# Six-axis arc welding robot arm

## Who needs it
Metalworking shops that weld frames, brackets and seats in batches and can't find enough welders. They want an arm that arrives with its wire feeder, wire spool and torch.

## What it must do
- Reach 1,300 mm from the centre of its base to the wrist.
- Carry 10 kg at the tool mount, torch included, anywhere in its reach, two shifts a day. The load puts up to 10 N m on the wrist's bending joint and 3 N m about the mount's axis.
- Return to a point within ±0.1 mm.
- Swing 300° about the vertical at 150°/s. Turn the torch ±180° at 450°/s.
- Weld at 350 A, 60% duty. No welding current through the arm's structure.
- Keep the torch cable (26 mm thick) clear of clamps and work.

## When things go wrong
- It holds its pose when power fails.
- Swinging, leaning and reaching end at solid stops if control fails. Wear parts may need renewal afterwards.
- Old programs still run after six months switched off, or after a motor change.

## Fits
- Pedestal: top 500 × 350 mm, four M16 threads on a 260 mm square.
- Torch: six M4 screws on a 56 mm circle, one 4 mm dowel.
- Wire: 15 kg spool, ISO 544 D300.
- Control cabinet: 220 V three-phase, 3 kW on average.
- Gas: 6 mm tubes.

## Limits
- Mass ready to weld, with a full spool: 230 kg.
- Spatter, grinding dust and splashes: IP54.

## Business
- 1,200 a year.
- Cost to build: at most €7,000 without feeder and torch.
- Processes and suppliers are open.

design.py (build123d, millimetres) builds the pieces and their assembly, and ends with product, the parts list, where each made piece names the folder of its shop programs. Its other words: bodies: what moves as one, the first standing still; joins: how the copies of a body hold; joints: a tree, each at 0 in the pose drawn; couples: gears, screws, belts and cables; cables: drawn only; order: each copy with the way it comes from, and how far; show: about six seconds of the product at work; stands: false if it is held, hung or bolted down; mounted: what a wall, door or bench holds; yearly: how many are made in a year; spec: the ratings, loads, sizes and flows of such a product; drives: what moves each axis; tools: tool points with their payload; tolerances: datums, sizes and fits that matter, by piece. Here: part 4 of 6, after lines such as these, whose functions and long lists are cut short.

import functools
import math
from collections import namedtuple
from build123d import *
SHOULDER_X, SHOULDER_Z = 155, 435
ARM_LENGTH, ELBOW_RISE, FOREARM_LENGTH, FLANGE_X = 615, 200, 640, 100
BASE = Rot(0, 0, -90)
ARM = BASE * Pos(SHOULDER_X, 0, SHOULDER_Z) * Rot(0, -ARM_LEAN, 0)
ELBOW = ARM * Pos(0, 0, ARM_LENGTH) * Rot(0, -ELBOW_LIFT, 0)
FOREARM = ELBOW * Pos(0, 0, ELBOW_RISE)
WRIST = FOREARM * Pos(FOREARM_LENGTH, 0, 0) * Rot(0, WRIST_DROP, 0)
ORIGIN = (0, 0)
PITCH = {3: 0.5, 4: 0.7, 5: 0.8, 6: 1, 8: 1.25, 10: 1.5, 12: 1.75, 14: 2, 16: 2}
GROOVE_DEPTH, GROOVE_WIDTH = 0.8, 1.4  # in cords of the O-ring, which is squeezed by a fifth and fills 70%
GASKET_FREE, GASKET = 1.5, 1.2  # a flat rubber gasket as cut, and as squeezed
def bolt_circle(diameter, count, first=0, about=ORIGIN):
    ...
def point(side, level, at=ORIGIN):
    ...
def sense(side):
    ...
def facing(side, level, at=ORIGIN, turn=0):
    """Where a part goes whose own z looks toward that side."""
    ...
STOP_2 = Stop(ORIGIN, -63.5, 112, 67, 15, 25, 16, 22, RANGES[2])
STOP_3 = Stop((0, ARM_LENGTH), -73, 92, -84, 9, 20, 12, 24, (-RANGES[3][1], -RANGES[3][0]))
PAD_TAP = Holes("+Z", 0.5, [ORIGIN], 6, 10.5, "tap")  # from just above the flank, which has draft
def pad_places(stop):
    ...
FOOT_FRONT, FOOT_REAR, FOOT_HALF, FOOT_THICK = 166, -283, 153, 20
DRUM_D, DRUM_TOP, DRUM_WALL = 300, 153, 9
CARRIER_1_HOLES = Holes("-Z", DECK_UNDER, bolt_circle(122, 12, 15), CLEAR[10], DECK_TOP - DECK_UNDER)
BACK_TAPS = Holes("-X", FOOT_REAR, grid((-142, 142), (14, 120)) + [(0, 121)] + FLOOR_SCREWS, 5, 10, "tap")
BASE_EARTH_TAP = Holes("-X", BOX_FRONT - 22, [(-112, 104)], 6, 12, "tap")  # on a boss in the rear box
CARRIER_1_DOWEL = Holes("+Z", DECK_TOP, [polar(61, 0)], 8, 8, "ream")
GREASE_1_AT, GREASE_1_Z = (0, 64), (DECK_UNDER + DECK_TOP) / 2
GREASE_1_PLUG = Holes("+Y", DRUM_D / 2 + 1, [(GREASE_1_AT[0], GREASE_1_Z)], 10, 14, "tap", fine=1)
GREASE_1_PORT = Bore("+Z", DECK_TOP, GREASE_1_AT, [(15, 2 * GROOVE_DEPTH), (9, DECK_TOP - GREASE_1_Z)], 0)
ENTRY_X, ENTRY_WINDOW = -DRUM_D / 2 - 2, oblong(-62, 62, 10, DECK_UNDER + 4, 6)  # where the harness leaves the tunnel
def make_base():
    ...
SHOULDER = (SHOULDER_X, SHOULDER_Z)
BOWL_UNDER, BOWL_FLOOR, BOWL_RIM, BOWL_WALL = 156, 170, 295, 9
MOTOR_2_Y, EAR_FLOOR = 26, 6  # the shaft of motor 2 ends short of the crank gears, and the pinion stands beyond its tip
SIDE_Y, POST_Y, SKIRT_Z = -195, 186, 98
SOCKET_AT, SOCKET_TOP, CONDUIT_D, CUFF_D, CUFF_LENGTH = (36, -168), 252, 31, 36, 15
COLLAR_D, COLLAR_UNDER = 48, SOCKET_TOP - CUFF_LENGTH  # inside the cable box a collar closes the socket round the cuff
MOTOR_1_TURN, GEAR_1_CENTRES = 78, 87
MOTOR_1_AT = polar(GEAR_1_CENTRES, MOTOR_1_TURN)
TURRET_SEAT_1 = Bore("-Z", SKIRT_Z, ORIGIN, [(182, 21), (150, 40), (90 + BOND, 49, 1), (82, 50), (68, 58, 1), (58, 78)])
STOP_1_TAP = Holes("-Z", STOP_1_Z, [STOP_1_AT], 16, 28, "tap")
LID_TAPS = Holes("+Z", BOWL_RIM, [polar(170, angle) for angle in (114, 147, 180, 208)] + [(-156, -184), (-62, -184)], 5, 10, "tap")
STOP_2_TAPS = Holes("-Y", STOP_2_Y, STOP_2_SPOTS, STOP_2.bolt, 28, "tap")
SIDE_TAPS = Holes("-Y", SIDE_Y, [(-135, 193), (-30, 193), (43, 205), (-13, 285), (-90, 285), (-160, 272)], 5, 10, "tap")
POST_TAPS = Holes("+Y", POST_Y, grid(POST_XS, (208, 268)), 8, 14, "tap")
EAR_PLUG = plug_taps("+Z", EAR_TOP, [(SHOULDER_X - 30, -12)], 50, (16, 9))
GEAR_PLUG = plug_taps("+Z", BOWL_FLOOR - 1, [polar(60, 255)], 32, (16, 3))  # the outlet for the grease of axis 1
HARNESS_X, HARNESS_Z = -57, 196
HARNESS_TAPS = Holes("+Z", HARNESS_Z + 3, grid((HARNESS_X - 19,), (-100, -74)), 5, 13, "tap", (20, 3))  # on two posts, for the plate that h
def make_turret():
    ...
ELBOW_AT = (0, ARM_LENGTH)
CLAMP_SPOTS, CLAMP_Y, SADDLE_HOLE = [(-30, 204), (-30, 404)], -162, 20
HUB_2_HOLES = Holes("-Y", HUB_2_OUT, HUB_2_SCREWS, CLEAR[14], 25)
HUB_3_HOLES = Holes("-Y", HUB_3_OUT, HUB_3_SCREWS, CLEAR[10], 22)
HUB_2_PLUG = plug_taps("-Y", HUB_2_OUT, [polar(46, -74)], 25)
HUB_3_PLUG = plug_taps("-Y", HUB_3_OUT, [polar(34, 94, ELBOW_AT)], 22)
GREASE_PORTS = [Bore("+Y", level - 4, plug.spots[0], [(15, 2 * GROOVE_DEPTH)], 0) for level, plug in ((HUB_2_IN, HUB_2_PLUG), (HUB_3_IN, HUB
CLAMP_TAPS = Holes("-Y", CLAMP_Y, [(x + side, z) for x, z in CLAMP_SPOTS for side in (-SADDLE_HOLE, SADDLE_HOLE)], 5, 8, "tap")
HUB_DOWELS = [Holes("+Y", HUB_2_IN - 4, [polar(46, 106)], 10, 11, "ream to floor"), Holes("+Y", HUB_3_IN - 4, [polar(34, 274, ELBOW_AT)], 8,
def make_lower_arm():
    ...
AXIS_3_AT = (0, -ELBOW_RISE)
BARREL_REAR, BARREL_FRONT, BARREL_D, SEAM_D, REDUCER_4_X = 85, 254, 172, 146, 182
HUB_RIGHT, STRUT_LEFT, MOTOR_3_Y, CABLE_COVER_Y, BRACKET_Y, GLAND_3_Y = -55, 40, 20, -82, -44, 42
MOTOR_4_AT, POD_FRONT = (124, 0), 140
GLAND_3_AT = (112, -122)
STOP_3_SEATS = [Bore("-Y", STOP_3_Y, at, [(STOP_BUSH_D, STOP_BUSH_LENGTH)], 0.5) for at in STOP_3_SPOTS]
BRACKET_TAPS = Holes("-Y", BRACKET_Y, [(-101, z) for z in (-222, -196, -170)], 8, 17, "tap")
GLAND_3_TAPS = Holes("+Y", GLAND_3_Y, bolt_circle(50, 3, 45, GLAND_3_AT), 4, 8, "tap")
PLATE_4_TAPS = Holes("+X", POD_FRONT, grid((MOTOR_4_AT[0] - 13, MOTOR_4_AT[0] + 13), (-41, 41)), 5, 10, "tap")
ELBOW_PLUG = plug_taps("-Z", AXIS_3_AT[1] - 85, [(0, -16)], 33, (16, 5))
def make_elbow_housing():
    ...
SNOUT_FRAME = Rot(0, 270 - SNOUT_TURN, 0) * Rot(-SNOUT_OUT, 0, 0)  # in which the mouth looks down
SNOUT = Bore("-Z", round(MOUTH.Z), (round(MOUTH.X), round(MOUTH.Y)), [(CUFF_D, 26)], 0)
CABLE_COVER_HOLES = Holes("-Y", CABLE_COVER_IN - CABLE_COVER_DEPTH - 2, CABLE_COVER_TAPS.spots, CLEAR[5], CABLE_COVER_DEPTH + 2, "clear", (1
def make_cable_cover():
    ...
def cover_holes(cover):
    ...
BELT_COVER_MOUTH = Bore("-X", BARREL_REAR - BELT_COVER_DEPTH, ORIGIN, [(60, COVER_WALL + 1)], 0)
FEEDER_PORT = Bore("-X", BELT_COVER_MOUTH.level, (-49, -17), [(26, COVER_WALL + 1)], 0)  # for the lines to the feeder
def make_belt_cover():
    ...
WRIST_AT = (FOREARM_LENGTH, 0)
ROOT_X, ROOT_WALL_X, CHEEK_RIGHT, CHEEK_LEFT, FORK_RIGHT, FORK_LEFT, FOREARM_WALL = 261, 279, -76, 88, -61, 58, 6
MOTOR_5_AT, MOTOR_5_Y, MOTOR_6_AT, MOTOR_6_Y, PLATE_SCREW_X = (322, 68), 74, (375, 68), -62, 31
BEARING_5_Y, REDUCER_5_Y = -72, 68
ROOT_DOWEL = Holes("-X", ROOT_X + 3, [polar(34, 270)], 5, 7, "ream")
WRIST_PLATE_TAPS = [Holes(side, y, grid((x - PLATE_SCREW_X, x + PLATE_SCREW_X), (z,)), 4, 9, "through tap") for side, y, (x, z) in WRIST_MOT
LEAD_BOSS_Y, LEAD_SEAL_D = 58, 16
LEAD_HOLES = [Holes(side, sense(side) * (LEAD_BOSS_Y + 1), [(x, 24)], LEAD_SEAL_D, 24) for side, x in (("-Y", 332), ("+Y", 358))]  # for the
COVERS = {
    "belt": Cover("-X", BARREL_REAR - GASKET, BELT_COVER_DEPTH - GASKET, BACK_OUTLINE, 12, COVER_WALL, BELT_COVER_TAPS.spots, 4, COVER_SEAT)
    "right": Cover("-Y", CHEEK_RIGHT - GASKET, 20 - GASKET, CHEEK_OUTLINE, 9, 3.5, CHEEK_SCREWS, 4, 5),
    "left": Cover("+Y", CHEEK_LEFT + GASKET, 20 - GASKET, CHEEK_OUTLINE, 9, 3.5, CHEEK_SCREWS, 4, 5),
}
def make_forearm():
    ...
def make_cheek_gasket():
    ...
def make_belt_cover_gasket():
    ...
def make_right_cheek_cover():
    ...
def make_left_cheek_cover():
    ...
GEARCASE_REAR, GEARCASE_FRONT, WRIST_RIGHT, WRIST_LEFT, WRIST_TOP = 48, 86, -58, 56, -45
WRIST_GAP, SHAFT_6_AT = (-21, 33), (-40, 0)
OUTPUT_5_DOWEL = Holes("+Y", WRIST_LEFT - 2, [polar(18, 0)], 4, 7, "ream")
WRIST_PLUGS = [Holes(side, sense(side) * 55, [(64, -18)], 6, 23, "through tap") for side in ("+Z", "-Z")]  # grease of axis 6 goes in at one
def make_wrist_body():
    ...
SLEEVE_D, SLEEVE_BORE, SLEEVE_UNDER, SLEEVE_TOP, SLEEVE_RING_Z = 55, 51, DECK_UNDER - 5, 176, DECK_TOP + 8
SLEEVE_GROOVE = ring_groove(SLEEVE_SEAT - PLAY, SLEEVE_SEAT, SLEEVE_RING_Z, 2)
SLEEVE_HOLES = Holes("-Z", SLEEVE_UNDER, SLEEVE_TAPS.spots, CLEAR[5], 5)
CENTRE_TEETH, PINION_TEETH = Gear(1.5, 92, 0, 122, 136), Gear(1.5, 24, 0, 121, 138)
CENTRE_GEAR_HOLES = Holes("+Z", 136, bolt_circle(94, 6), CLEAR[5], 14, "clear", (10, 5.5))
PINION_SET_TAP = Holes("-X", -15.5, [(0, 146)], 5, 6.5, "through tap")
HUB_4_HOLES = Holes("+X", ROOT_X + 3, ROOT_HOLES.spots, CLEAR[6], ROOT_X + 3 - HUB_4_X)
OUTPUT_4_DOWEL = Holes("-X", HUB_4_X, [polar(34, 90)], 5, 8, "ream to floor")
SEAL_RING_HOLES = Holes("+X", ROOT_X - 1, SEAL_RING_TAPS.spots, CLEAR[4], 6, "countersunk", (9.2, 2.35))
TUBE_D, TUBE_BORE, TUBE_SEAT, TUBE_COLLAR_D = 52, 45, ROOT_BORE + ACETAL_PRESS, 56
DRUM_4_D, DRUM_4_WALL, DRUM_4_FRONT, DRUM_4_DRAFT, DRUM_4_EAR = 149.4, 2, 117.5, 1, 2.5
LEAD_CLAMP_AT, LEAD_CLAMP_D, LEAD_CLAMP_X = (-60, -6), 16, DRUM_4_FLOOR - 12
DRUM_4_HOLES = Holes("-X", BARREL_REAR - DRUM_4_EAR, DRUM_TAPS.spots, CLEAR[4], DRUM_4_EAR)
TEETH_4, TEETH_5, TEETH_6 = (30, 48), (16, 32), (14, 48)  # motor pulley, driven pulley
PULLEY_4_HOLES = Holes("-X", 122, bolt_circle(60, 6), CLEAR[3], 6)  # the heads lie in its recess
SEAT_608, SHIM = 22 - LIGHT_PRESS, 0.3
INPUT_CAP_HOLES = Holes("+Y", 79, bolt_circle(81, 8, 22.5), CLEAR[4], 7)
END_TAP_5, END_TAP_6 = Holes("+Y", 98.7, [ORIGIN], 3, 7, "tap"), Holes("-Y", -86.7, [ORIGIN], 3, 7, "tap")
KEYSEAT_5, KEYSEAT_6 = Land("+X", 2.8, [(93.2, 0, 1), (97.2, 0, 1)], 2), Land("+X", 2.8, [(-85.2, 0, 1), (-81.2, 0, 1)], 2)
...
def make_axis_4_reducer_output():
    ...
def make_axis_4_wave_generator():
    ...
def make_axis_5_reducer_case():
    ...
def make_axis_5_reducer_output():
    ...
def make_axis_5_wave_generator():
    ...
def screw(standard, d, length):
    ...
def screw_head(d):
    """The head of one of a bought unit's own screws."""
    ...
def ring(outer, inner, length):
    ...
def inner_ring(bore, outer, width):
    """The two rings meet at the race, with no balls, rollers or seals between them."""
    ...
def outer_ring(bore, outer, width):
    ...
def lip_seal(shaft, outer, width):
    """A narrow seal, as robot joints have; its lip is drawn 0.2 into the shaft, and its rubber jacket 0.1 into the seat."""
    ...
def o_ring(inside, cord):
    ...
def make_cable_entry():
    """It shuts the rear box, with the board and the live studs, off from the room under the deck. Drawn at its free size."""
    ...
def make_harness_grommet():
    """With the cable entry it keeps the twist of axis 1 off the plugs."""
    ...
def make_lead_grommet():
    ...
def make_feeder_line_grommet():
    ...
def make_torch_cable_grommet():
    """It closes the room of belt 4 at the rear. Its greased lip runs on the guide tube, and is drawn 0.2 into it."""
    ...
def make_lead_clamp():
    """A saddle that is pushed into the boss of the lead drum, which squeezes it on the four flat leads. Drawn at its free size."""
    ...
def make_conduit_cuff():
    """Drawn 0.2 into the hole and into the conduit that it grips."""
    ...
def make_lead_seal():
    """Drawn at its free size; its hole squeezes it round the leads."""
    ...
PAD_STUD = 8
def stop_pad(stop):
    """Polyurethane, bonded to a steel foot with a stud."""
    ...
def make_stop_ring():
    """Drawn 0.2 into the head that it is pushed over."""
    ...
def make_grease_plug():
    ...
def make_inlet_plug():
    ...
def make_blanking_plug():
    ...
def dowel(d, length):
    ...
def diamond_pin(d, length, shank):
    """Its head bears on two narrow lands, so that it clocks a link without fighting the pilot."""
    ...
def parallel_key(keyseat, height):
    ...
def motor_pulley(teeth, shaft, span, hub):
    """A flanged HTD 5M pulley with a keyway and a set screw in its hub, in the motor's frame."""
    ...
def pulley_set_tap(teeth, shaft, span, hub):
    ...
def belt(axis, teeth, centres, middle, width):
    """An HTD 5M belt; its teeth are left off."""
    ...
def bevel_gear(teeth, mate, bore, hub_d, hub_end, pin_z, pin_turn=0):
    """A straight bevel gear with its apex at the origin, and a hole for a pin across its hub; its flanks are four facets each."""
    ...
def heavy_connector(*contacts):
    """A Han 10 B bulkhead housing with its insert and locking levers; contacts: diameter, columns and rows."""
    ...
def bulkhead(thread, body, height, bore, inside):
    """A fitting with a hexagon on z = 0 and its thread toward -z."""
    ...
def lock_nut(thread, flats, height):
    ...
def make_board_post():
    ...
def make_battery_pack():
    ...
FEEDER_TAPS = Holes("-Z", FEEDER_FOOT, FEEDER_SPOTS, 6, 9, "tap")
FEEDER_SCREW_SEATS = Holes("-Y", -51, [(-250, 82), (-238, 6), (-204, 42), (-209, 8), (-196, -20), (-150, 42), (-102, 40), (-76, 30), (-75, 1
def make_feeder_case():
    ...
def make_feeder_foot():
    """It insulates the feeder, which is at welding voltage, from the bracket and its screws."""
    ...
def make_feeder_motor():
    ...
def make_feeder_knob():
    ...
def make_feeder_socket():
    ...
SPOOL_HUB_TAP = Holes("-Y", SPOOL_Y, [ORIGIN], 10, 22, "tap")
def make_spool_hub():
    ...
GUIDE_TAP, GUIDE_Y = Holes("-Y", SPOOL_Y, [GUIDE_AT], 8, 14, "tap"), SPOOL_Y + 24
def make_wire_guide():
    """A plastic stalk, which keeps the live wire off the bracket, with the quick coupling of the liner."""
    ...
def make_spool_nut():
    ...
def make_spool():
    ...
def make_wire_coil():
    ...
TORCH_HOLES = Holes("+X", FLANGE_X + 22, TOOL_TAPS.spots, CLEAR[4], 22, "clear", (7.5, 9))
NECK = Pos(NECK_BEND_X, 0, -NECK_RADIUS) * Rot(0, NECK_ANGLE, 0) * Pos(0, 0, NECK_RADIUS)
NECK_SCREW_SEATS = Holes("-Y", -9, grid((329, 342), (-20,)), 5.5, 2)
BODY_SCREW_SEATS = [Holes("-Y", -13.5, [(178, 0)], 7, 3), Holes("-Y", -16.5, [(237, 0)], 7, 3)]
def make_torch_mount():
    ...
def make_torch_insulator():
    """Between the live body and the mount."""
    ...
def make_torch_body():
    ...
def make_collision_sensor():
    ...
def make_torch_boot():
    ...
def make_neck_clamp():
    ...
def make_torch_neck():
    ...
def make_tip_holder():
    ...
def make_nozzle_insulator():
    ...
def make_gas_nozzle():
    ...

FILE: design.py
# ---------------------------------------------------------------- Where things go
HUB_2, HUB_3 = BASE * Pos(SHOULDER_X, 0, SHOULDER_Z), ARM * Pos(0, 0, ARM_LENGTH)
CENTRE = BASE * Rot(0, 0, MOTOR_1_TURN + 180 / CENTRE_TEETH.teeth)
PINION_1 = BASE * Pos(*MOTOR_1_AT) * Rot(0, 0, MOTOR_1_TURN + 90)
MOTORS = {
    1: BASE * facing("+Z", BOWL_FLOOR, MOTOR_1_AT, MOTOR_1_TURN + 90),
    2: BASE * facing("+Y", MOTOR_2_Y, SHOULDER, 270),
    3: FOREARM * facing("+Y", MOTOR_3_Y, AXIS_3_AT, 270),
    4: FOREARM * facing("+X", POD_FRONT + 5, MOTOR_4_AT, 270),
    5: FOREARM * facing("-Y", MOTOR_5_Y, MOTOR_5_AT),
    6: FOREARM * facing("+Y", MOTOR_6_Y, MOTOR_6_AT),
}
PLATE_4 = FOREARM * Pos(POD_FRONT, *MOTOR_4_AT)
INPUT_5 = FOREARM * Pos(FOREARM_LENGTH, 0, 0)
SHAFT_6 = WRIST * Pos(0, *SHAFT_6_AT)
TRANSFER_TURN, WHEEL_TURN = 180 / SHAFT_TEETH.teeth, 180 / BEVEL_TEETH[1]  # half a tooth each
TRANSFER = SHAFT_6 * Rot(TRANSFER_TURN, 0, 0)
BOARD = BASE * facing("+X", PANEL_IN + 8, BOARD_AT)
SPOOL = BASE * Pos(SPOOL_AT[0], 0, SPOOL_AT[1])
MOTOR_PULLEYS = {4: (TEETH_4[0], 14, (-26, -15), 7), 5: (TEETH_5[0], 8, (-26, -15), 7), 6: (TEETH_6[0], 8, (-26, -15), 7)}
BELTS = {4: ("X", TEETH_4, (MOTOR_4_AT, ORIGIN), 124.5, 9), 5: ("Y", TEETH_5, (MOTOR_5_AT, WRIST_AT), 94.5, 9), 6: ("Y", TEETH_6, (MOTOR_6_AT, WRIST_AT), -82.5, 9)}
O_RINGS = {  # inside diameter as it lies, cord, and where
    **{f"Reducer {axis} O-ring": (unit.pilot - 4 * GROOVE_DEPTH, 2, [frame * facing(unit.side, unit.flange[1] + O_RING_SEAT)]) for (axis, unit), frame in zip(CYCLOIDS.items(), (BASE, HUB_2, ELBOW))},
    **{f"Motor {axis} O-ring": (SERVOS[axis].pilot, 2, [MOTORS[axis] * Pos(0, 0, -GROOVE_DEPTH)]) for axis in CYCLOIDS},
    "Sleeve O-ring": (SLEEVE_GROOVE[1][0], 2, [BASE * facing("Z", SLEEVE_RING_Z)]),
    "Grease port O-ring": (11, 2, [ARM * facing("Y", port.level - GROOVE_DEPTH, port.at) for port in GREASE_PORTS] + [BASE * facing("Z", GREASE_1_PORT.level - GROOVE_DEPTH, GREASE_1_AT)]),
    "Reducer 5 O-ring": (71, 1.5, [INPUT_5 * facing("Y", REDUCER_5_Y - 0.75 * GROOVE_DEPTH)]),
    "Trunnion O-ring": (27, 1, [WRIST * facing("Y", WRIST_RIGHT + 0.5 * GROOVE_DEPTH)]),
    "Shaft cap O-ring": (CAP_GROOVE[1][0], 1.5, [SHAFT_6 * facing("X", CAP_RING_X)]),
    "Bearing plate O-ring": (100, 1.5, [WRIST * facing("X", GEARCASE_FRONT + 0.75 * GROOVE_DEPTH)]),
}
CUFFS = [BASE * facing("Z", COLLAR_UNDER, SOCKET_AT), FOREARM * SNOUT_FRAME * facing("Z", SNOUT.level + 2, SNOUT.at)]
LEAD_SEALS = [FOREARM * facing("Y", sense(holes.side) * (LEAD_BOSS_Y - 6), holes.spots[0]) for holes in LEAD_HOLES]


def pin_place(holes, about):
    """A diamond pin fills the reamed depth of its hole, with its waist toward the middle of the pilot."""
    u, v = holes.spots[0]
    return facing(holes.side, holes.level - sense(holes.side) * holes.depth, (u, v), math.degrees(math.atan2(v - about[1], u - about[0])))


DIAMOND_PINS = {  # into the outputs of reducers 1 to 4: the link, its hole, the length, and the middle of the pilot
    "Carrier 1 dowel": (BASE, CARRIER_1_DOWEL, 16, ORIGIN),
    "Shoulder dowel": (ARM, HUB_DOWELS[0], 22, ORIGIN),
    "Elbow dowel": (ARM, HUB_DOWELS[1], 18, ELBOW_AT),
    "Output 4 dowel": (FOREARM, OUTPUT_4_DOWEL, 14, ORIGIN),
}
DOWELS = {  # diameter, length, and where the end that is pressed in lies
    **{name: (holes.d, length, frame * pin_place(holes, about)) for name, (frame, holes, length, about) in DIAMOND_PINS.items()},
    "Forearm dowel": (5, 12, FOREARM * facing("X", ROOT_X - 3.5, ROOT_DOWEL.spots[0])),
    "Output 5 dowel": (4, 12, WRIST * facing("Y", WRIST_LEFT - 8.5, OUTPUT_5_DOWEL.spots[0])),
    "Torch dowel": (4, 10, WRIST * facing("X", FLANGE_X - 5.5, TOOL_DOWEL.spots[0])),
}
PADS = {"Shoulder stop pad": STOP_2, "Elbow stop pad": STOP_3}
RING, SPRUNG_RING = [WRIST * Rot(turn, 0, 0) for turn in (RING_SPLIT, -RING_SPLIT)]
RING_SPRINGS = [WRIST * Rot(angle + SPRING_WIND / 2, 0, 0) * Pos(RING_TEETH.start, SPRING_RADIUS, -SPRING_FITTED / 2) for angle in SPRING_ANGLES]
STOP_BUSHES = [FOREARM * facing(*seat[:3]) for seat in STOP_3_SEATS]
LINERS = [BASE * facing("-Z", SLEEVE_UNDER), BASE * facing("+Z", SLEEVE_TOP)]
BEARINGS = {  # bore, outside, width; where it stands
    "6814": ((70, 90, 10), [BASE * facing("Z", 137)]),
    "6817": ((85, 110, 13), [FOREARM * facing("X", 236)]),
    "6809": ((45, 58, 7), [INPUT_5 * facing("Y", -71)]),
    "608": ((8, 22, 7), [INPUT_5 * facing("Y", y) for y in (76, 84.5)] + [WRIST * facing("Y", y) for y in (-67, -80)]),
    "686": ((6, 13, 5), [SHAFT_6 * facing("X", -36)]),
    "6902": ((15, 28, 7), [SHAFT_6 * facing("X", 41)]),
    "RB6013": ((60, 90, 13), [WRIST * facing("X", 71)]),
}
SEALS = {"Sleeve seal": (SLEEVE_D, TURRET_SEAT_1.steps[4][0], 7), "Axis 4 seal": (85, 100, 6), "Inner wrist seal": (48, 56, 4), "Flange seal": (75, 95, 5)}


def seats(frame, holes, level=None):
    """Where the heads of screws bear: on the floor of the counterbore, or on the face at that level."""
    sunk = holes.sink[1] if holes.sink and holes.kind != "countersunk" else 0
    return [frame * facing(holes.side, holes.level - sense(holes.side) * sunk if level is None else level, at) for at in holes.spots]


def flange_seats(*axes):
    return [MOTORS[axis] * Pos(*at, SERVOS[axis].flange) for axis in axes for at in bolt_circle(SERVOS[axis].pitch, 4, 45)]


CAP, BUTTON, SUNK, GRUB = "ISO4762", "ISO7380", "ISO10642", "ISO4026"
SCREWS = {
    "Carrier 1 screw": (CAP, 10, 35, seats(BASE, CARRIER_1_HOLES)),
    "Sleeve screw": (CAP, 5, 12, seats(BASE, SLEEVE_HOLES)),
    "Connector plate screw with thread lock": (BUTTON, 5, 12, seats(BASE, BACK_TAPS, PANEL_X)),
    "Connector screw with thread lock": (CAP, 4, 8, seats(BASE, CONNECTOR_TAPS, PANEL_X - 4)),
    "Earth screw": (CAP, 6, 16, seats(BASE, EARTH_TAP)),
    "Base earth screw": (CAP, 6, 10, seats(BASE, BASE_EARTH_TAP)),
    "Battery screw with nylon patch": (CAP, 3, 6, seats(BASE, BATTERY_TAPS, PANEL_IN + 3)),
    "Board screw": (CAP, 3, 6, seats(BASE, BOARD_TAPS, PANEL_IN + 9.6)),
    "Case 1 screw": (CAP, 10, 40, seats(BASE, CASE_HOLES[1])),
    "Centre gear screw with thread lock": (CAP, 5, 16, seats(CENTRE, CENTRE_GEAR_HOLES)),
    "Pinion set screw with thread lock": (GRUB, 5, 6, seats(PINION_1, PINION_SET_TAP)),
    "Motor 1 screw": (CAP, 8, 25, flange_seats(1)),
    "Case 2 screw": (CAP, 8, 40, seats(HUB_2, CASE_HOLES[2])),
    "Stop bolt with thread lock": (CAP, 16, 25, seats(BASE, STOP_1_TAP) + seats(BASE, STOP_2_TAPS)),
    "Harness plate screw with thread lock": (CAP, 5, 10, seats(BASE, HARNESS_TAPS, HARNESS_Z + HARNESS_THICK)),
    "Motor 2 screw": (CAP, 8, 25, flange_seats(2)),
    "Lid screw with thread lock": (CAP, 5, 10, seats(BASE, LID_TAPS, BOWL_RIM + LID_THICK)),
    "Side plate screw with thread lock": (CAP, 5, 10, seats(BASE, SIDE_TAPS, SIDE_Y - 2)),
    "Spool bracket screw": (CAP, 8, 20, seats(BASE, POST_TAPS, SPOOL_Y)),
    "Spool hub screw with thread lock": (CAP, 10, 25, seats(SPOOL, SPOOL_HUB_TAP, POST_Y)),
    "Wire guide screw": (CAP, 8, 20, seats(BASE, GUIDE_TAP, POST_Y)),
    "Input gear screw with thread lock": (CAP, 6, 25, [seat for axis, holes in INPUT_GEAR_HOLES.items() for seat in seats(MOTORS[axis], holes)]),
    "Shoulder hub screw": (CAP, 14, 45, seats(ARM, HUB_2_HOLES)),
    "Elbow hub screw": (CAP, 10, 40, seats(ARM, HUB_3_HOLES)),
    "Saddle screw with thread lock": (BUTTON, 5, 8, seats(ARM, CLAMP_TAPS, CLAMP_Y - SADDLE_THICK)),
    "Case 3 screw": (CAP, 6, 35, seats(ELBOW, CASE_HOLES[3])),
    "Elbow stop bolt with thread lock": (CAP, STOP_3.bolt, 25, STOP_BUSHES),
    "Motor 3 screw": (CAP, 8, 25, flange_seats(3)),
    "Case 4 screw": (CAP, 5, 25, seats(FOREARM, CASE_HOLES[4])),
    "Pulley 4 screw with thread lock": (CAP, 3, 12, seats(FOREARM, PULLEY_4_HOLES)),
    "Lead drum screw with thread lock": (CAP, 4, 10, seats(FOREARM, DRUM_4_HOLES)),
    "Motor 4 screw": (CAP, 5, 12, flange_seats(4)),
    "Motor 4 plate screw with thread lock": (CAP, 5, 12, seats(FOREARM, PLATE_4_TAPS, POD_FRONT + 5)),
    "Seal ring screw": (SUNK, 4, 12, seats(FOREARM, SEAL_RING_HOLES)),
    "Belt cover screw with thread lock": (CAP, 4, 16, seats(FOREARM, cover_holes(COVERS["belt"]))),
    "Cable cover screw with thread lock": (CAP, 5, 16, seats(FOREARM, CABLE_COVER_HOLES)),
    "Gland plate screw with thread lock": (CAP, 4, 8, seats(FOREARM, GLAND_3_TAPS, GLAND_3_Y + 2)),
    "Feeder bracket screw with thread lock": (CAP, 8, 20, seats(FOREARM, BRACKET_TAPS, BRACKET_Y - BRACKET_THICK)),
    "Feeder screw with thread lock": (CAP, 6, 12, seats(FOREARM, FEEDER_TAPS, FEEDER_FOOT - BRACKET_THICK)),
    "Forearm screw with thread lock": (CAP, 6, 80, seats(FOREARM, HUB_4_HOLES, ROOT_WALL_X + ROOT_RING_THICK)),
    "Motor 5 screw": (CAP, 4, 10, flange_seats(5)),
    "Motor 6 screw": (CAP, 4, 10, flange_seats(6)),
    "Motor 5 plate screw with thread lock": (CAP, 4, 12, seats(FOREARM, WRIST_PLATE_TAPS[1], MOTOR_5_Y + 4)),
    "Motor 6 plate screw with thread lock": (CAP, 4, 12, seats(FOREARM, WRIST_PLATE_TAPS[0], MOTOR_6_Y - 4)),
    "Pulley set screw with thread lock": (GRUB, 3, 4, [MOTORS[axis] * facing("-X", -pulley[1] / 2 - 4, pulley_set_tap(*pulley).spots[0]) for axis, pulley in MOTOR_PULLEYS.items()]),
    "Input cap screw with thread lock": (CAP, 4, 20, seats(INPUT_5, INPUT_CAP_HOLES)),
    "Output 5 screw with thread lock": (CAP, 4, 16, seats(WRIST, OUTPUT_5_HOLES)),
    "Shaft 5 end screw with thread lock": (BUTTON, 3, 6, seats(INPUT_5, END_TAP_5, 100)),
    "Shaft 6 end screw with thread lock": (BUTTON, 3, 6, seats(WRIST, END_TAP_6, -88)),
    "Trunnion screw with thread lock": (CAP, 3, 20, seats(WRIST, TRUNNION_HOLES)),
    "Shaft cap screw": (CAP, 3, 10, seats(SHAFT_6, SHAFT_CAP_HOLES)),
    "Wrist grease plug with thread sealant": (GRUB, 6, 6, [WRIST * facing(plug.side, plug.level - sense(plug.side), plug.spots[0]) for plug in WRIST_PLUGS]),
    "Ring gear screw with thread lock": (BUTTON, 3, 20, seats(WRIST, RING_GEAR_HOLES, RING_TEETH.start - SPACER_LENGTH)),
    "Bearing plate screw with thread lock": (CAP, 5, 14, seats(WRIST, PLATE_6_HOLES)),
    "Right cover screw with thread lock": (CAP, 4, 12, seats(FOREARM, cover_holes(COVERS["right"]))),
    "Left cover screw with thread lock": (CAP, 4, 12, seats(FOREARM, cover_holes(COVERS["left"]))),
    "Torch screw": (CAP, 4, 20, seats(WRIST, TORCH_HOLES)),
}
PLUGS = seats(BASE, EAR_PLUG) + seats(ARM, HUB_2_PLUG) + seats(ARM, HUB_3_PLUG) + seats(FOREARM, ELBOW_PLUG) + seats(BASE, GEAR_PLUG)


def screws(name):
    standard, d, length, places = SCREWS[name]
    return [place * screw(standard, d, length) for place in places]


def bearings(size, part):
    return [place * part(*BEARINGS[size][0]) for place in BEARINGS[size][1]]


def o_rings(name):
    inside, cord, places = O_RINGS[name]
    return each(places, o_ring(inside, cord))


def motor_bearings(axis):
    return [MOTORS[axis] * Pos(0, 0, z) * servo_bearing(SERVOS[axis]) for z in (SERVOS[axis].flange - 5, SERVOS[axis].length - 5.7)]


def motor_seal(axis):
    return MOTORS[axis] * Pos(0, 0, -SERVOS[axis].pilot_length) * lip_seal(SERVOS[axis].shaft, OIL_SEAL_D, OIL_SEAL_WIDTH)


def motor_plug(axis, lead):
    place, size = servo_sockets(SERVOS[axis])[lead]
    return MOTORS[axis] * place * servo_plug(*size)


def dowel_pin(name):
    d, length, place = DOWELS[name]
    return place * (diamond_pin(d, length, DIAMOND_PINS[name][1].depth) if name in DIAMOND_PINS else dowel(d, length))


def pads(name):
    return each([ARM * place for place in pad_places(PADS[name])], stop_pad(PADS[name]))


def screw_heads(frame, *patterns):
    return [seat * screw_head(holes.d) for holes in patterns for seat in seats(frame, holes, holes.level - sense(holes.side) * holes.depth)]


def each(places, piece):
    return [place * piece for place in places]


if __name__ == "__main__":
    assembly = Compound(children=[
        BASE * make_base(),  # Base-1
        BASE * make_cable_sleeve(),  # Cable sleeve-1
        *each(LINERS, make_sleeve_liner()),  # Sleeve liner
        BASE * facing("+X", ENTRY_X) * make_cable_entry(),  # Cable entry-1
        BASE * Pos(FOOT_REAR - (GASKET + GASKET_FREE) / 2, 0, 0) * make_connector_gasket(),  # Connector gasket-1
        BASE * make_connector_plate(),  # Connector plate-1
        BASE * facing("-X", PANEL_X, CONNECTOR_SPOTS[0]) * heavy_connector((4, (-20, 0, 20), (-11, 0, 11)), (1.6, (-25, -15, -5, 5, 15, 25), (-5.5, 5.5))),  # Power connector-1
        BASE * facing("-X", PANEL_X, CONNECTOR_SPOTS[1]) * heavy_connector((1.6, range(-21, 22, 7), range(-10, 11, 4))),  # Signal connector-1
        BASE * facing("-X", PANEL_X, WELD_SOCKET_AT) * bulkhead(20, 30, 30, 13, 16),  # Welding socket-1
        BASE * facing("+X", PANEL_IN, WELD_SOCKET_AT) * lock_nut(20, 30, 10),  # Socket nut-1
        *each([BASE * facing("-X", PANEL_X, at) for at in GAS_SPOTS], bulkhead(12, 17, 18, 6, 14)),  # Gas fitting
        *each([BASE * facing("+X", PANEL_IN, at) for at in GAS_SPOTS], lock_nut(12, 18, 6)),  # Gas fitting nut
        BASE * facing("+X", PANEL_IN, EARTH_TAP.spots[0]) * lock_nut(6, 10, 5.2),  # Earth nut-1
        *each(seats(BASE, BOARD_TAPS), make_board_post()),  # Board post
        BOARD * make_battery_board(),  # Battery board-1
        BASE * facing("+X", PANEL_IN, BATTERY_AT) * make_battery_pack(),  # Encoder battery-1
        BASE * cycloid_carrier(1),  # Reducer 1 carrier-1
        BASE * cycloid_case(1),  # Reducer 1 case-1
        CENTRE * make_centre_pinion(),  # Reducer 1 input gear-1
        CENTRE * make_centre_gear(),  # Centre gear-1
        PINION_1 * make_motor_pinion(),  # Motor pinion-1
        BASE * facing("Z", 149) * lip_seal(*SEALS["Sleeve seal"]),  # Sleeve seal-1
        BASE * make_turret(),  # Turret-1
        BASE * make_turret_lid(),  # Turret lid-1
        BASE * make_side_plate(),  # Side plate-1
        BASE * make_harness_plate(),  # Harness plate-1
        BASE * facing("+X", HARNESS_X, HARNESS_AT, 90) * make_harness_grommet(),  # Harness grommet-1
        BASE * facing("-Y", SIDE_Y - 2, SIDE_GLAND_AT) * bulkhead(32, 36, 26, WELD_CABLE_D, 12),  # Cable gland-1
        BASE * facing("+Y", SIDE_Y, SIDE_GLAND_AT, 30) * lock_nut(32, 36, 4),  # Gland nut-1
        BASE * facing("-Y", SIDE_Y - 2, SIDE_PORT_AT) * make_blanking_plug(),  # Blanking plug-1
        *each(CUFFS, make_conduit_cuff()),  # Conduit cuff
        BASE * make_spool_bracket(),  # Spool bracket-1
        SPOOL * make_spool_hub(),  # Spool hub-1
        SPOOL * make_spool(),  # Spool-1
        SPOOL * make_wire_coil(),  # Wire coil-1
        SPOOL * make_spool_nut(),  # Spool nut-1
        BASE * make_wire_guide(),  # Wire guide-1
        HUB_2 * cycloid_case(2),  # Reducer 2 case-1
        ARM * cycloid_carrier(2),  # Reducer 2 carrier-1
        MOTORS[2] * input_gear(2),  # Reducer 2 input gear-1
        ARM * make_lower_arm(),  # Lower arm-1
        *each([ARM * facing("-Y", CLAMP_Y, at) for at in CLAMP_SPOTS], make_saddle_clamp()),  # Saddle clamp
        HUB_3 * cycloid_carrier(3),  # Reducer 3 carrier-1
        ELBOW * cycloid_case(3),  # Reducer 3 case-1
        MOTORS[3] * input_gear(3),  # Reducer 3 input gear-1
        FOREARM * make_elbow_housing(),  # Elbow housing-1
        *each(STOP_BUSHES, make_stop_bush()),  # Stop bush
        FOREARM * make_cable_cover(),  # Cable cover-1
        FOREARM * make_belt_cover(),  # Belt cover-1
        FOREARM * Pos(BARREL_REAR - (GASKET + GASKET_FREE) / 2, 0, 0) * make_belt_cover_gasket(),  # Belt cover gasket-1
        FOREARM * Pos(0, CABLE_COVER_Y - (GASKET + GASKET_FREE) / 2, 0) * make_cable_cover_gasket(),  # Cable cover gasket-1
        FOREARM * facing("+X", BELT_COVER_MOUTH.level) * make_torch_cable_grommet(),  # Torch cable grommet-1
        FOREARM * facing("+X", FEEDER_PORT.level, FEEDER_PORT.at) * make_feeder_line_grommet(),  # Feeder line grommet-1
        FOREARM * make_gland_plate(),  # Gland plate-1
        FOREARM * facing("-Y", GLAND_3_Y + 2, GLAND_3_AT) * make_lead_grommet(),  # Lead grommet-1
        FOREARM * make_feeder_bracket(),  # Feeder bracket-1
        FOREARM * make_feeder_case(),  # Feeder case-1
        *screw_heads(FOREARM, FEEDER_SCREW_SEATS),  # Feeder case screw
        FOREARM * make_feeder_foot(),  # Feeder foot-1
        FOREARM * Pos(-238, 0, 58) * make_feeder_motor(),  # Feeder motor-1
        FOREARM * Pos(-186, 3, 0) * make_feeder_knob(),  # Feeder knob-1
        FOREARM * make_feeder_socket(),  # Feeder socket-1
        PLATE_4 * make_motor_4_plate(),  # Motor 4 plate-1
        FOREARM * make_axis_4_pulley(),  # Axis 4 pulley-1
        FOREARM * make_axis_4_reducer_case(),  # Reducer 4 case-1
        FOREARM * make_axis_4_wave_generator(),  # Reducer 4 wave generator-1
        FOREARM * make_axis_4_reducer_output(),  # Reducer 4 output-1
        FOREARM * make_output_hub(),  # Output hub-1
        FOREARM * make_seal_ring(),  # Seal ring-1
        FOREARM * facing("X", BARREL_FRONT) * lip_seal(*SEALS["Axis 4 seal"]),  # Axis 4 seal-1
        FOREARM * make_root_ring(),  # Root ring-1
        FOREARM * make_guide_tube(),  # Guide tube-1
        FOREARM * facing("X", DRUM_4_FRONT + 1) * ring(TUBE_D + 0.6, TUBE_D, 138),  # Lead sleeve-1
        FOREARM * make_lead_drum(),  # Lead drum-1
        FOREARM * facing("X", LEAD_CLAMP_X, LEAD_CLAMP_AT) * make_lead_clamp(),  # Lead clamp-1
        FOREARM * make_forearm(),  # Forearm-1
        *each(LEAD_SEALS, make_lead_seal()),  # Lead seal
        *each([FOREARM * Pos(0, y - GASKET_FREE / 2, 0) for y in (CHEEK_RIGHT - GASKET / 2, CHEEK_LEFT + GASKET / 2)], make_cheek_gasket()),  # Cheek gasket
        FOREARM * make_right_cheek_cover(),  # Right cheek cover-1
        FOREARM * make_left_cheek_cover(),  # Left cheek cover-1
        *each([MOTORS[5], MOTORS[6]], make_wrist_motor_plate()),  # Wrist motor plate
        INPUT_5 * make_axis_5_reducer_case(),  # Reducer 5 case-1
        INPUT_5 * make_axis_5_wave_generator(),  # Reducer 5 wave generator-1
        WRIST * make_axis_5_reducer_output(),  # Reducer 5 output-1

        INPUT_5 * make_input_cap(),  # Input cap-1
        INPUT_5 * make_axis_5_input_shaft(),  # Axis 5 input shaft-1
        INPUT_5 * parallel_key(KEYSEAT_5, 2),  # Shaft 5 key-1
        INPUT_5 * parallel_key(GENERATOR_KEYSEAT, 2),  # Generator key-1
        INPUT_5 * facing("+Y", 83) * ring(12, 8.1, 1.5),  # Shaft 5 spacer-1
        INPUT_5 * make_axis_5_pulley(),  # Axis 5 pulley-1
        INPUT_5 * facing("+Y", 99) * ring(12, 3.2, 1),  # Shaft 5 washer-1
        WRIST * make_wrist_body(),  # Wrist body-1
        WRIST * make_trunnion(),  # Trunnion-1
        WRIST * make_axis_6_input_shaft(),  # Axis 6 input shaft-1
        WRIST * parallel_key(KEYSEAT_6, 2),  # Shaft 6 key-1
        WRIST * facing("+Y", -73) * ring(12, 8.1, 6),  # Shaft 6 spacer-1
        WRIST * facing("+Y", -60) * ring(12, 8.1, SHIM),  # Pinion shim-1
        WRIST * make_axis_6_pulley(),  # Axis 6 pulley-1
        WRIST * facing("-Y", -87) * ring(12, 3.2, 1),  # Shaft 6 washer-1
        SHAFT_6 * facing("-Y", 0) * bevel_gear(*BEVEL_TEETH, 6, 12, 18, SHAFT_6_AT[0] - PINION_PIN.spots[0][1]),  # Bevel pinion-1
        SHAFT_6 * facing("+X", 0, turn=WHEEL_TURN) * bevel_gear(*BEVEL_TEETH[::-1], 12, 18, 20, WHEEL_PIN.spots[0][0], TRANSFER_TURN - WHEEL_TURN),  # Bevel wheel-1
        TRANSFER * make_transfer_shaft(),  # Transfer shaft-1
        WRIST * facing("Z", -6, PINION_PIN.spots[0]) * ring(2, 1.2, 12),  # Spring pin-1
        TRANSFER * facing("Z", -9, WHEEL_PIN.spots[0]) * ring(2, 1.2, 18),  # Wheel spring pin-1
        SHAFT_6 * facing("-X", -36) * ring(12.9, 10.5, SHIM),  # Transfer shaft shim-1
        SHAFT_6 * make_shaft_cap(),  # Shaft cap-1
        RING * make_ring_gear(),  # Ring gear-1
        SPRUNG_RING * make_sprung_ring_gear(),  # Sprung ring gear-1
        *each(RING_SPRINGS, make_ring_gear_spring()),  # Ring gear spring
        *each(seats(WRIST, RING_GEAR_HOLES), ring(SPACER_D, 3.1, SPACER_LENGTH)),  # Ring gear spacer
        WRIST * make_tool_flange(),  # Tool flange-1
        WRIST * make_bearing_plate(),  # Bearing plate-1
        WRIST * facing("-X", 54) * lip_seal(*SEALS["Inner wrist seal"]),  # Inner wrist seal-1
        WRIST * facing("X", PLATE_6_FRONT - 5) * lip_seal(*SEALS["Flange seal"]),  # Flange seal-1
        WRIST * make_torch_mount(),  # Torch mount-1
        WRIST * make_torch_insulator(),  # Torch insulator-1
        WRIST * make_torch_body(),  # Torch body-1
        WRIST * make_collision_sensor(),  # Collision sensor-1
        WRIST * make_torch_boot(),  # Torch boot-1
        WRIST * make_neck_clamp(),  # Neck clamp-1
        *screw_heads(WRIST, NECK_SCREW_SEATS),  # Neck clamp screw
        *screw_heads(WRIST, *BODY_SCREW_SEATS),  # Torch body screw
        WRIST * make_torch_neck(),  # Torch neck-1
        WRIST * NECK * make_tip_holder(),  # Tip holder-1
        WRIST * NECK * make_nozzle_insulator(),  # Nozzle insulator-1
        WRIST * NECK * make_gas_nozzle(),  # Gas nozzle-1
        seats(BASE, STOP_1_TAP)[0] * make_stop_ring(),  # Stop ring-1
        *pads("Shoulder stop pad"),  # Shoulder stop pad
        *pads("Elbow stop pad"),  # Elbow stop pad
        dowel_pin("Carrier 1 dowel"),  # Carrier 1 dowel-1
        dowel_pin("Shoulder dowel"),  # Shoulder dowel-1
        dowel_pin("Elbow dowel"),  # Elbow dowel-1
        dowel_pin("Output 4 dowel"),  # Output 4 dowel-1
        dowel_pin("Forearm dowel"),  # Forearm dowel-1
        dowel_pin("Output 5 dowel"),  # Output 5 dowel-1
        dowel_pin("Torch dowel"),  # Torch dowel-1
        *each(PLUGS, make_grease_plug()),  # Grease plug
        seats(BASE, GREASE_1_PLUG, DRUM_D / 2 - 1)[0] * make_inlet_plug(),  # Grease inlet plug with thread sealant-1
        *o_rings("Reducer 1 O-ring"),  # Reducer 1 O-ring
        *o_rings("Reducer 2 O-ring"),  # Reducer 2 O-ring
        *o_rings("Reducer 3 O-ring"),  # Reducer 3 O-ring
        *o_rings("Motor 1 O-ring"),  # Motor 1 O-ring
        *o_rings("Motor 2 O-ring"),  # Motor 2 O-ring
        *o_rings("Motor 3 O-ring"),  # Motor 3 O-ring
        *o_rings("Sleeve O-ring"),  # Sleeve O-ring
        *o_rings("Grease port O-ring"),  # Grease port O-ring
        *o_rings("Reducer 5 O-ring"),  # Reducer 5 O-ring
        *o_rings("Trunnion O-ring"),  # Trunnion O-ring
        *o_rings("Shaft cap O-ring"),  # Shaft cap O-ring
        *o_rings("Bearing plate O-ring"),  # Bearing plate O-ring
        MOTORS[1] * servo_housing(SERVOS[1]),  # Motor 1 housing-1
        MOTORS[1] * servo_stator(SERVOS[1]),  # Motor 1 stator-1
        MOTORS[1] * servo_rotor(SERVOS[1]),  # Motor 1 rotor-1
        MOTORS[1] * servo_brake(SERVOS[1]),  # Motor 1 brake-1
        MOTORS[1] * servo_encoder(SERVOS[1]),  # Motor 1 encoder-1
        *motor_bearings(1),  # Motor 1 bearing
        motor_seal(1),  # Motor 1 oil seal-1
        motor_plug(1, "power"),  # Motor 1 power plug-1
        motor_plug(1, "encoder"),  # Motor 1 encoder plug-1
        MOTORS[2] * servo_housing(SERVOS[2]),  # Motor 2 housing-1
        MOTORS[2] * servo_stator(SERVOS[2]),  # Motor 2 stator-1
        MOTORS[2] * servo_rotor(SERVOS[2]),  # Motor 2 rotor-1
        MOTORS[2] * servo_brake(SERVOS[2]),  # Motor 2 brake-1
        MOTORS[2] * servo_encoder(SERVOS[2]),  # Motor 2 encoder-1
        *motor_bearings(2),  # Motor 2 bearing
        motor_seal(2),  # Motor 2 oil seal-1
        motor_plug(2, "power"),  # Motor 2 power plug-1
        motor_plug(2, "encoder"),  # Motor 2 encoder plug-1
        MOTORS[3] * servo_housing(SERVOS[3]),  # Motor 3 housing-1
        MOTORS[3] * servo_stator(SERVOS[3]),  # Motor 3 stator-1
        MOTORS[3] * servo_rotor(SERVOS[3]),  # Motor 3 rotor-1
        MOTORS[3] * servo_brake(SERVOS[3]),  # Motor 3 brake-1
        MOTORS[3] * servo_encoder(SERVOS[3]),  # Motor 3 encoder-1
        *motor_bearings(3),  # Motor 3 bearing
        motor_seal(3),  # Motor 3 oil seal-1
        motor_plug(3, "power"),  # Motor 3 power plug-1
        motor_plug(3, "encoder"),  # Motor 3 encoder plug-1
        MOTORS[4] * servo_housing(SERVOS[4]),  # Motor 4 housing-1
        MOTORS[4] * servo_stator(SERVOS[4]),  # Motor 4 stator-1
        MOTORS[4] * servo_rotor(SERVOS[4]),  # Motor 4 rotor-1
        MOTORS[4] * servo_brake(SERVOS[4]),  # Motor 4 brake-1
        MOTORS[4] * servo_encoder(SERVOS[4]),  # Motor 4 encoder-1
        *motor_bearings(4),  # Motor 4 bearing
        motor_plug(4, "power"),  # Motor 4 power plug-1
        motor_plug(4, "encoder"),  # Motor 4 encoder plug-1
        MOTORS[5] * servo_housing(SERVOS[5]),  # Motor 5 housing-1
        MOTORS[5] * servo_stator(SERVOS[5]),  # Motor 5 stator-1
        MOTORS[5] * servo_rotor(SERVOS[5]),  # Motor 5 rotor-1
        MOTORS[5] * servo_brake(SERVOS[5]),  # Motor 5 brake-1
        MOTORS[5] * servo_encoder(SERVOS[5]),  # Motor 5 encoder-1
        *motor_bearings(5),  # Motor 5 bearing
        motor_plug(5, "power"),  # Motor 5 power plug-1
        motor_plug(5, "encoder"),  # Motor 5 encoder plug-1
        MOTORS[6] * servo_housing(SERVOS[6]),  # Motor 6 housing-1
        MOTORS[6] * servo_stator(SERVOS[6]),  # Motor 6 stator-1
        MOTORS[6] * servo_rotor(SERVOS[6]),  # Motor 6 rotor-1
        MOTORS[6] * servo_brake(SERVOS[6]),  # Motor 6 brake-1
        MOTORS[6] * servo_encoder(SERVOS[6]),  # Motor 6 encoder-1
        *motor_bearings(6),  # Motor 6 bearing
        motor_plug(6, "power"),  # Motor 6 power plug-1
        motor_plug(6, "encoder"),  # Motor 6 encoder plug-1
        MOTORS[4] * motor_pulley(*MOTOR_PULLEYS[4]),  # Motor 4 pulley-1
        FOREARM * belt(*BELTS[4]),  # Axis 4 belt-1
        MOTORS[5] * motor_pulley(*MOTOR_PULLEYS[5]),  # Motor 5 pulley-1
        FOREARM * belt(*BELTS[5]),  # Axis 5 belt-1
        MOTORS[6] * motor_pulley(*MOTOR_PULLEYS[6]),  # Motor 6 pulley-1
        FOREARM * belt(*BELTS[6]),  # Axis 6 belt-1
        *bearings("6814", inner_ring),  # Bearing 6814 inner ring
        *bearings("6814", outer_ring),  # Bearing 6814 outer ring
        *bearings("6817", inner_ring),  # Bearing 6817 inner ring
        *bearings("6817", outer_ring),  # Bearing 6817 outer ring
        *bearings("6809", inner_ring),  # Bearing 6809 inner ring
        *bearings("6809", outer_ring),  # Bearing 6809 outer ring
        *bearings("608", inner_ring),  # Bearing 608 inner ring
        *bearings("608", outer_ring),  # Bearing 608 outer ring
        *bearings("686", inner_ring),  # Bearing 686 inner ring
        *bearings("686", outer_ring),  # Bearing 686 outer ring
        *bearings("6902", inner_ring),  # Bearing 6902 inner ring
        *bearings("6902", outer_ring),  # Bearing 6902 outer ring
        *bearings("RB6013", inner_ring),  # Bearing RB6013 inner ring
        *bearings("RB6013", outer_ring),  # Bearing RB6013 outer ring
        *screws("Carrier 1 screw"),  # Carrier 1 screw
        *screws("Sleeve screw"),  # Sleeve screw
        *screws("Connector plate screw with thread lock"),  # Connector plate screw with thread lock
        *screws("Connector screw with thread lock"),  # Connector screw with thread lock
        *screws("Earth screw"),  # Earth screw
        *screws("Base earth screw"),  # Base earth screw
        *screws("Battery screw with nylon patch"),  # Battery screw with nylon patch
        *screws("Board screw"),  # Board screw
        *screws("Case 1 screw"),  # Case 1 screw
        *screws("Centre gear screw with thread lock"),  # Centre gear screw with thread lock
        *screws("Pinion set screw with thread lock"),  # Pinion set screw with thread lock
        *screws("Motor 1 screw"),  # Motor 1 screw
        *screws("Case 2 screw"),  # Case 2 screw
        *screws("Stop bolt with thread lock"),  # Stop bolt with thread lock
        *screws("Harness plate screw with thread lock"),  # Harness plate screw with thread lock
        *screws("Motor 2 screw"),  # Motor 2 screw
        *screws("Lid screw with thread lock"),  # Lid screw with thread lock
        *screws("Side plate screw with thread lock"),  # Side plate screw with thread lock
        *screws("Spool bracket screw"),  # Spool bracket screw
        *screws("Spool hub screw with thread lock"),  # Spool hub screw with thread lock
        *screws("Wire guide screw"),  # Wire guide screw
        *screws("Input gear screw with thread lock"),  # Input gear screw with thread lock
        *screws("Shoulder hub screw"),  # Shoulder hub screw
        *screws("Elbow hub screw"),  # Elbow hub screw
        *screws("Saddle screw with thread lock"),  # Saddle screw with thread lock
        *screws("Case 3 screw"),  # Case 3 screw
        *screws("Elbow stop bolt with thread lock"),  # Elbow stop bolt with thread lock
        *screws("Motor 3 screw"),  # Motor 3 screw
        *screws("Case 4 screw"),  # Case 4 screw
        *screws("Pulley 4 screw with thread lock"),  # Pulley 4 screw with thread lock
        *screws("Lead drum screw with thread lock"),  # Lead drum screw with thread lock
        *screws("Motor 4 screw"),  # Motor 4 screw
        *screws("Motor 4 plate screw with thread lock"),  # Motor 4 plate screw with thread lock
        *screws("Seal ring screw"),  # Seal ring screw
        *screws("Belt cover screw with thread lock"),  # Belt cover screw with thread lock
        *screws("Cable cover screw with thread lock"),  # Cable cover screw with thread lock
        *screws("Gland plate screw with thread lock"),  # Gland plate screw with thread lock
        *screws("Feeder bracket screw with thread lock"),  # Feeder bracket screw with thread lock
        *screws("Feeder screw with thread lock"),  # Feeder screw with thread lock
        *screws("Forearm screw with thread lock"),  # Forearm screw with thread lock
        *screws("Motor 5 screw"),  # Motor 5 screw
        *screws("Motor 6 screw"),  # Motor 6 screw
        *screws("Motor 5 plate screw with thread lock"),  # Motor 5 plate screw with thread lock
        *screws("Motor 6 plate screw with thread lock"),  # Motor 6 plate screw with thread lock
        *screws("Pulley set screw with thread lock"),  # Pulley set screw with thread lock
        *screws("Input cap screw with thread lock"),  # Input cap screw with thread lock
        *screws("Output 5 screw with thread lock"),  # Output 5 screw with thread lock
        *screws("Shaft 5 end screw with thread lock"),  # Shaft 5 end screw with thread lock
        *screws("Shaft 6 end screw with thread lock"),  # Shaft 6 end screw with thread lock
        *screws("Trunnion screw with thread lock"),  # Trunnion screw with thread lock
        *screws("Shaft cap screw"),  # Shaft cap screw
        *screws("Wrist grease plug with thread sealant"),  # Wrist grease plug with thread sealant
        *screws("Ring gear screw with thread lock"),  # Ring gear screw with thread lock
        *screws("Bearing plate screw with thread lock"),  # Bearing plate screw with thread lock
        *screws("Right cover screw with thread lock"),  # Right cover screw with thread lock
        *screws("Left cover screw with thread lock"),  # Left cover screw with thread lock
        *screws("Torch screw"),  # Torch screw
    ])


# ---------------------------------------------------------------- The product
BLUE, DARK, BLACK, GREY, STEEL = "#1767b8 paint", "#3b3b3d paint", "#1b1b1d paint", "#8f9194 plastic", "blackened steel"
MADE = {
    ("ductile iron", BLUE): ["Base", "Turret", "Lower arm"],
    ("aluminium A356", BLUE): ["Elbow housing", "Cable cover", "Belt cover", "Forearm", "Right cheek cover", "Left cheek cover", "Wrist body"],  # the elbow housing is heat treated to T6
    ("aluminium 6061-T6", BLUE): ["Seal ring", "Shaft cap"],
    ("aluminium 6061-T6", "aluminium"): ["Axis 4 pulley", "Axis 5 pulley", "Axis 6 pulley", "Input cap", "Bearing plate"],
    ("case-hardening steel 16MnCr5", "steel"): ["Centre gear", "Motor pinion", "Transfer shaft", "Ring gear", "Sprung ring gear"],
    ("spring steel", "steel"): ["Ring gear spring"],
    ("steel C45", "steel"): ["Cable sleeve", "Output hub", "Axis 5 input shaft", "Axis 6 input shaft", "Trunnion"],
    ("steel C45", STEEL): ["Stop bush"],
    ("stainless steel 420", "stainless steel"): ["Tool flange"],
    ("acetal (POM)", "black plastic"): ["Guide tube", "Sleeve liner", "Lead drum"],
    ("mild steel S235", DARK): ["Connector plate", "Turret lid", "Side plate", "Gland plate", "Saddle clamp"],
    ("structural steel S355", DARK): ["Spool bracket", "Feeder bracket"],
    ("mild steel S235", STEEL): ["Motor 4 plate", "Wrist motor plate", "Harness plate"],
    ("structural steel S355", STEEL): ["Root ring"],
    ("rubber NBR", "black rubber"): ["Connector gasket", "Cheek gasket", "Belt cover gasket", "Cable cover gasket"],
    ("FR4", "green plastic"): ["Battery board"],
}
pieces = {name: {"folder": name.lower().replace(" ", "_"), "material": material, "finish": finish} for (material, finish), names in MADE.items() for name in names}


def thread(male, d, start, end, pitch=None):
    return {"male": male, "d": d, "pitch": pitch or PITCH[d], "from": list(start), "to": list(end)}


def taps(holes):
    return [thread(False, holes.d, point(holes.side, holes.level, at), point(holes.side, holes.level - sense(holes.side) * holes.depth, at)) for at in holes.spots]


def stud(d, length, pitch=None):
    return [thread(True, d, (0, 0, 0), (0, 0, -length), pitch)]


def buy(name, what, finish, material, grams, threads=None):
    pieces[name] = {"bought": what, "finish": finish, "material": material, "grams": round(grams, 1), **({"threads": threads} if threads else {})}


for name, (standard, d, length, _) in SCREWS.items():
    pieces[name] = {"bought": f"{standard} M{d}x{length}", "finish": STEEL}
for name, what in {"Earth nut": "ISO4032 M6", "Socket nut": "ISO4035 M20x1.5", "Gas fitting nut": "ISO4035 M12x1"}.items():
    pieces[name] = {"bought": what}
for name, (d, length, _) in DOWELS.items():
    if name in DIAMOND_PINS:
        buy(name, f"diamond dowel pin {d} x {length}, hardened and ground, shank p6, head f6", "steel", "steel", d * d * length / 200)
    else:
        pieces[name] = {"bought": f"ISO2338 {d}x{length}"}
for name, stop in PADS.items():
    buy(name, f"polyurethane buffer {stop.pad} x {stop.pad}, 90 Shore A, with stud M6 x {PAD_STUD}", "black rubber", "TPU", stop.pad ** 3 / 700, stud(PAD_TAP.d, PAD_STUD))
for axis, servo in SERVOS.items():
    for part, finish, material, share in (("housing", BLACK, "aluminium", 0.33), ("stator", "copper", "steel", 0.3), ("rotor", "steel", "steel", 0.19), ("brake", "steel", "steel", 0.16), ("encoder", "green plastic", "ABS", 0.01), ("bearing", "steel", "steel", 0.004),
                                          ("power plug", "black plastic", "PA6", 0.005), ("encoder plug", "black plastic", "PA6", 0.002)):
        buy(f"Motor {axis} {part}", servo.name, finish, material, servo.grams * share, [row for holes in shaft_taps(servo) for row in taps(holes)] * (part == "rotor"))
for axis in CYCLOIDS:
    buy(f"Motor {axis} oil seal", SERVOS[axis].name, "black rubber", "rubber NBR", SERVOS[axis].shaft / 4)
for axis, grams, gear in ((1, 14600, 730), (2, 9300, 140), (3, 4700, 150)):
    buy(f"Reducer {axis} case", REDUCERS[axis], "steel", "steel", grams * 0.36)
    buy(f"Reducer {axis} carrier", REDUCERS[axis], "steel", "steel", grams * 0.6, taps(OUTPUT_TAPS[axis]))
    buy(f"Reducer {axis} input gear", REDUCERS[axis], "steel", "steel", gear, taps(INPUT_TAPS[1]) if axis == 1 else None)
for name, (inside, cord, _) in O_RINGS.items():
    buy(name, f"O-ring NBR 70, {math.floor(inside)} x {cord}", "black rubber", "rubber NBR", max(0.1, 0.003 * inside * cord ** 2))
for axis, grams in ((4, 2700), (5, 550)):
    buy(f"Reducer {axis} case", REDUCERS[axis], "steel", "steel", grams * 0.56)
    buy(f"Reducer {axis} output", REDUCERS[axis], "steel", "steel", grams * 0.26, taps(OUTPUT_TAPS[4]) if axis == 4 else None)
    buy(f"Reducer {axis} wave generator", REDUCERS[axis], "steel", "steel", grams * 0.18, taps(INPUT_TAPS[4]) if axis == 4 else None)
for size, ((bore, outside, width), _) in BEARINGS.items():  # the two of the transfer shaft run open in the grease; the seals of the others keep it off the belts
    kind = "crossed roller bearing" if size[0] == "R" else "ball bearing with two seals, clearance C3,"
    for part, share in (("inner", 0.4), ("outer", 0.6)):
        buy(f"Bearing {size} {part} ring", f"BEARING {size}" if size in ("686", "6902") else f"{kind} {size}, {bore} x {outside} x {width}", "steel", "steel", share * 0.0042 * (outside ** 2 - bore ** 2) * width)
for name, (shaft, outside, width) in SEALS.items():
    buy(name, f"narrow-section radial lip seal, type VC, {shaft} x {outside} x {width}, NBR", "black rubber", "rubber NBR", shaft / 4)
for axis, pulley in MOTOR_PULLEYS.items():
    _, (small, large), centres, _, width = BELTS[axis]
    span = math.dist(*centres)
    length = 5 * round((2 * span + 2.5 * (small + large) + (2.5 * (large - small) / math.pi) ** 2 / span) / 5)
    buy(f"Motor {axis} pulley", f"flanged pulley HTD 5M, {pulley[0]} teeth, bore {pulley[1]} with keyway", "aluminium", "aluminium", pulley[0] ** 2 / 12, taps(pulley_set_tap(*pulley)))
    buy(f"Axis {axis} belt", f"toothed belt HTD 5M, {length} x {width}", "black rubber", "rubber CR", length * width / 260)
FEEDER, TORCH = "MIG feeder unit for robots, 24 V 80 W", "air-cooled through-arm MIG torch 350 A with collision sensor"
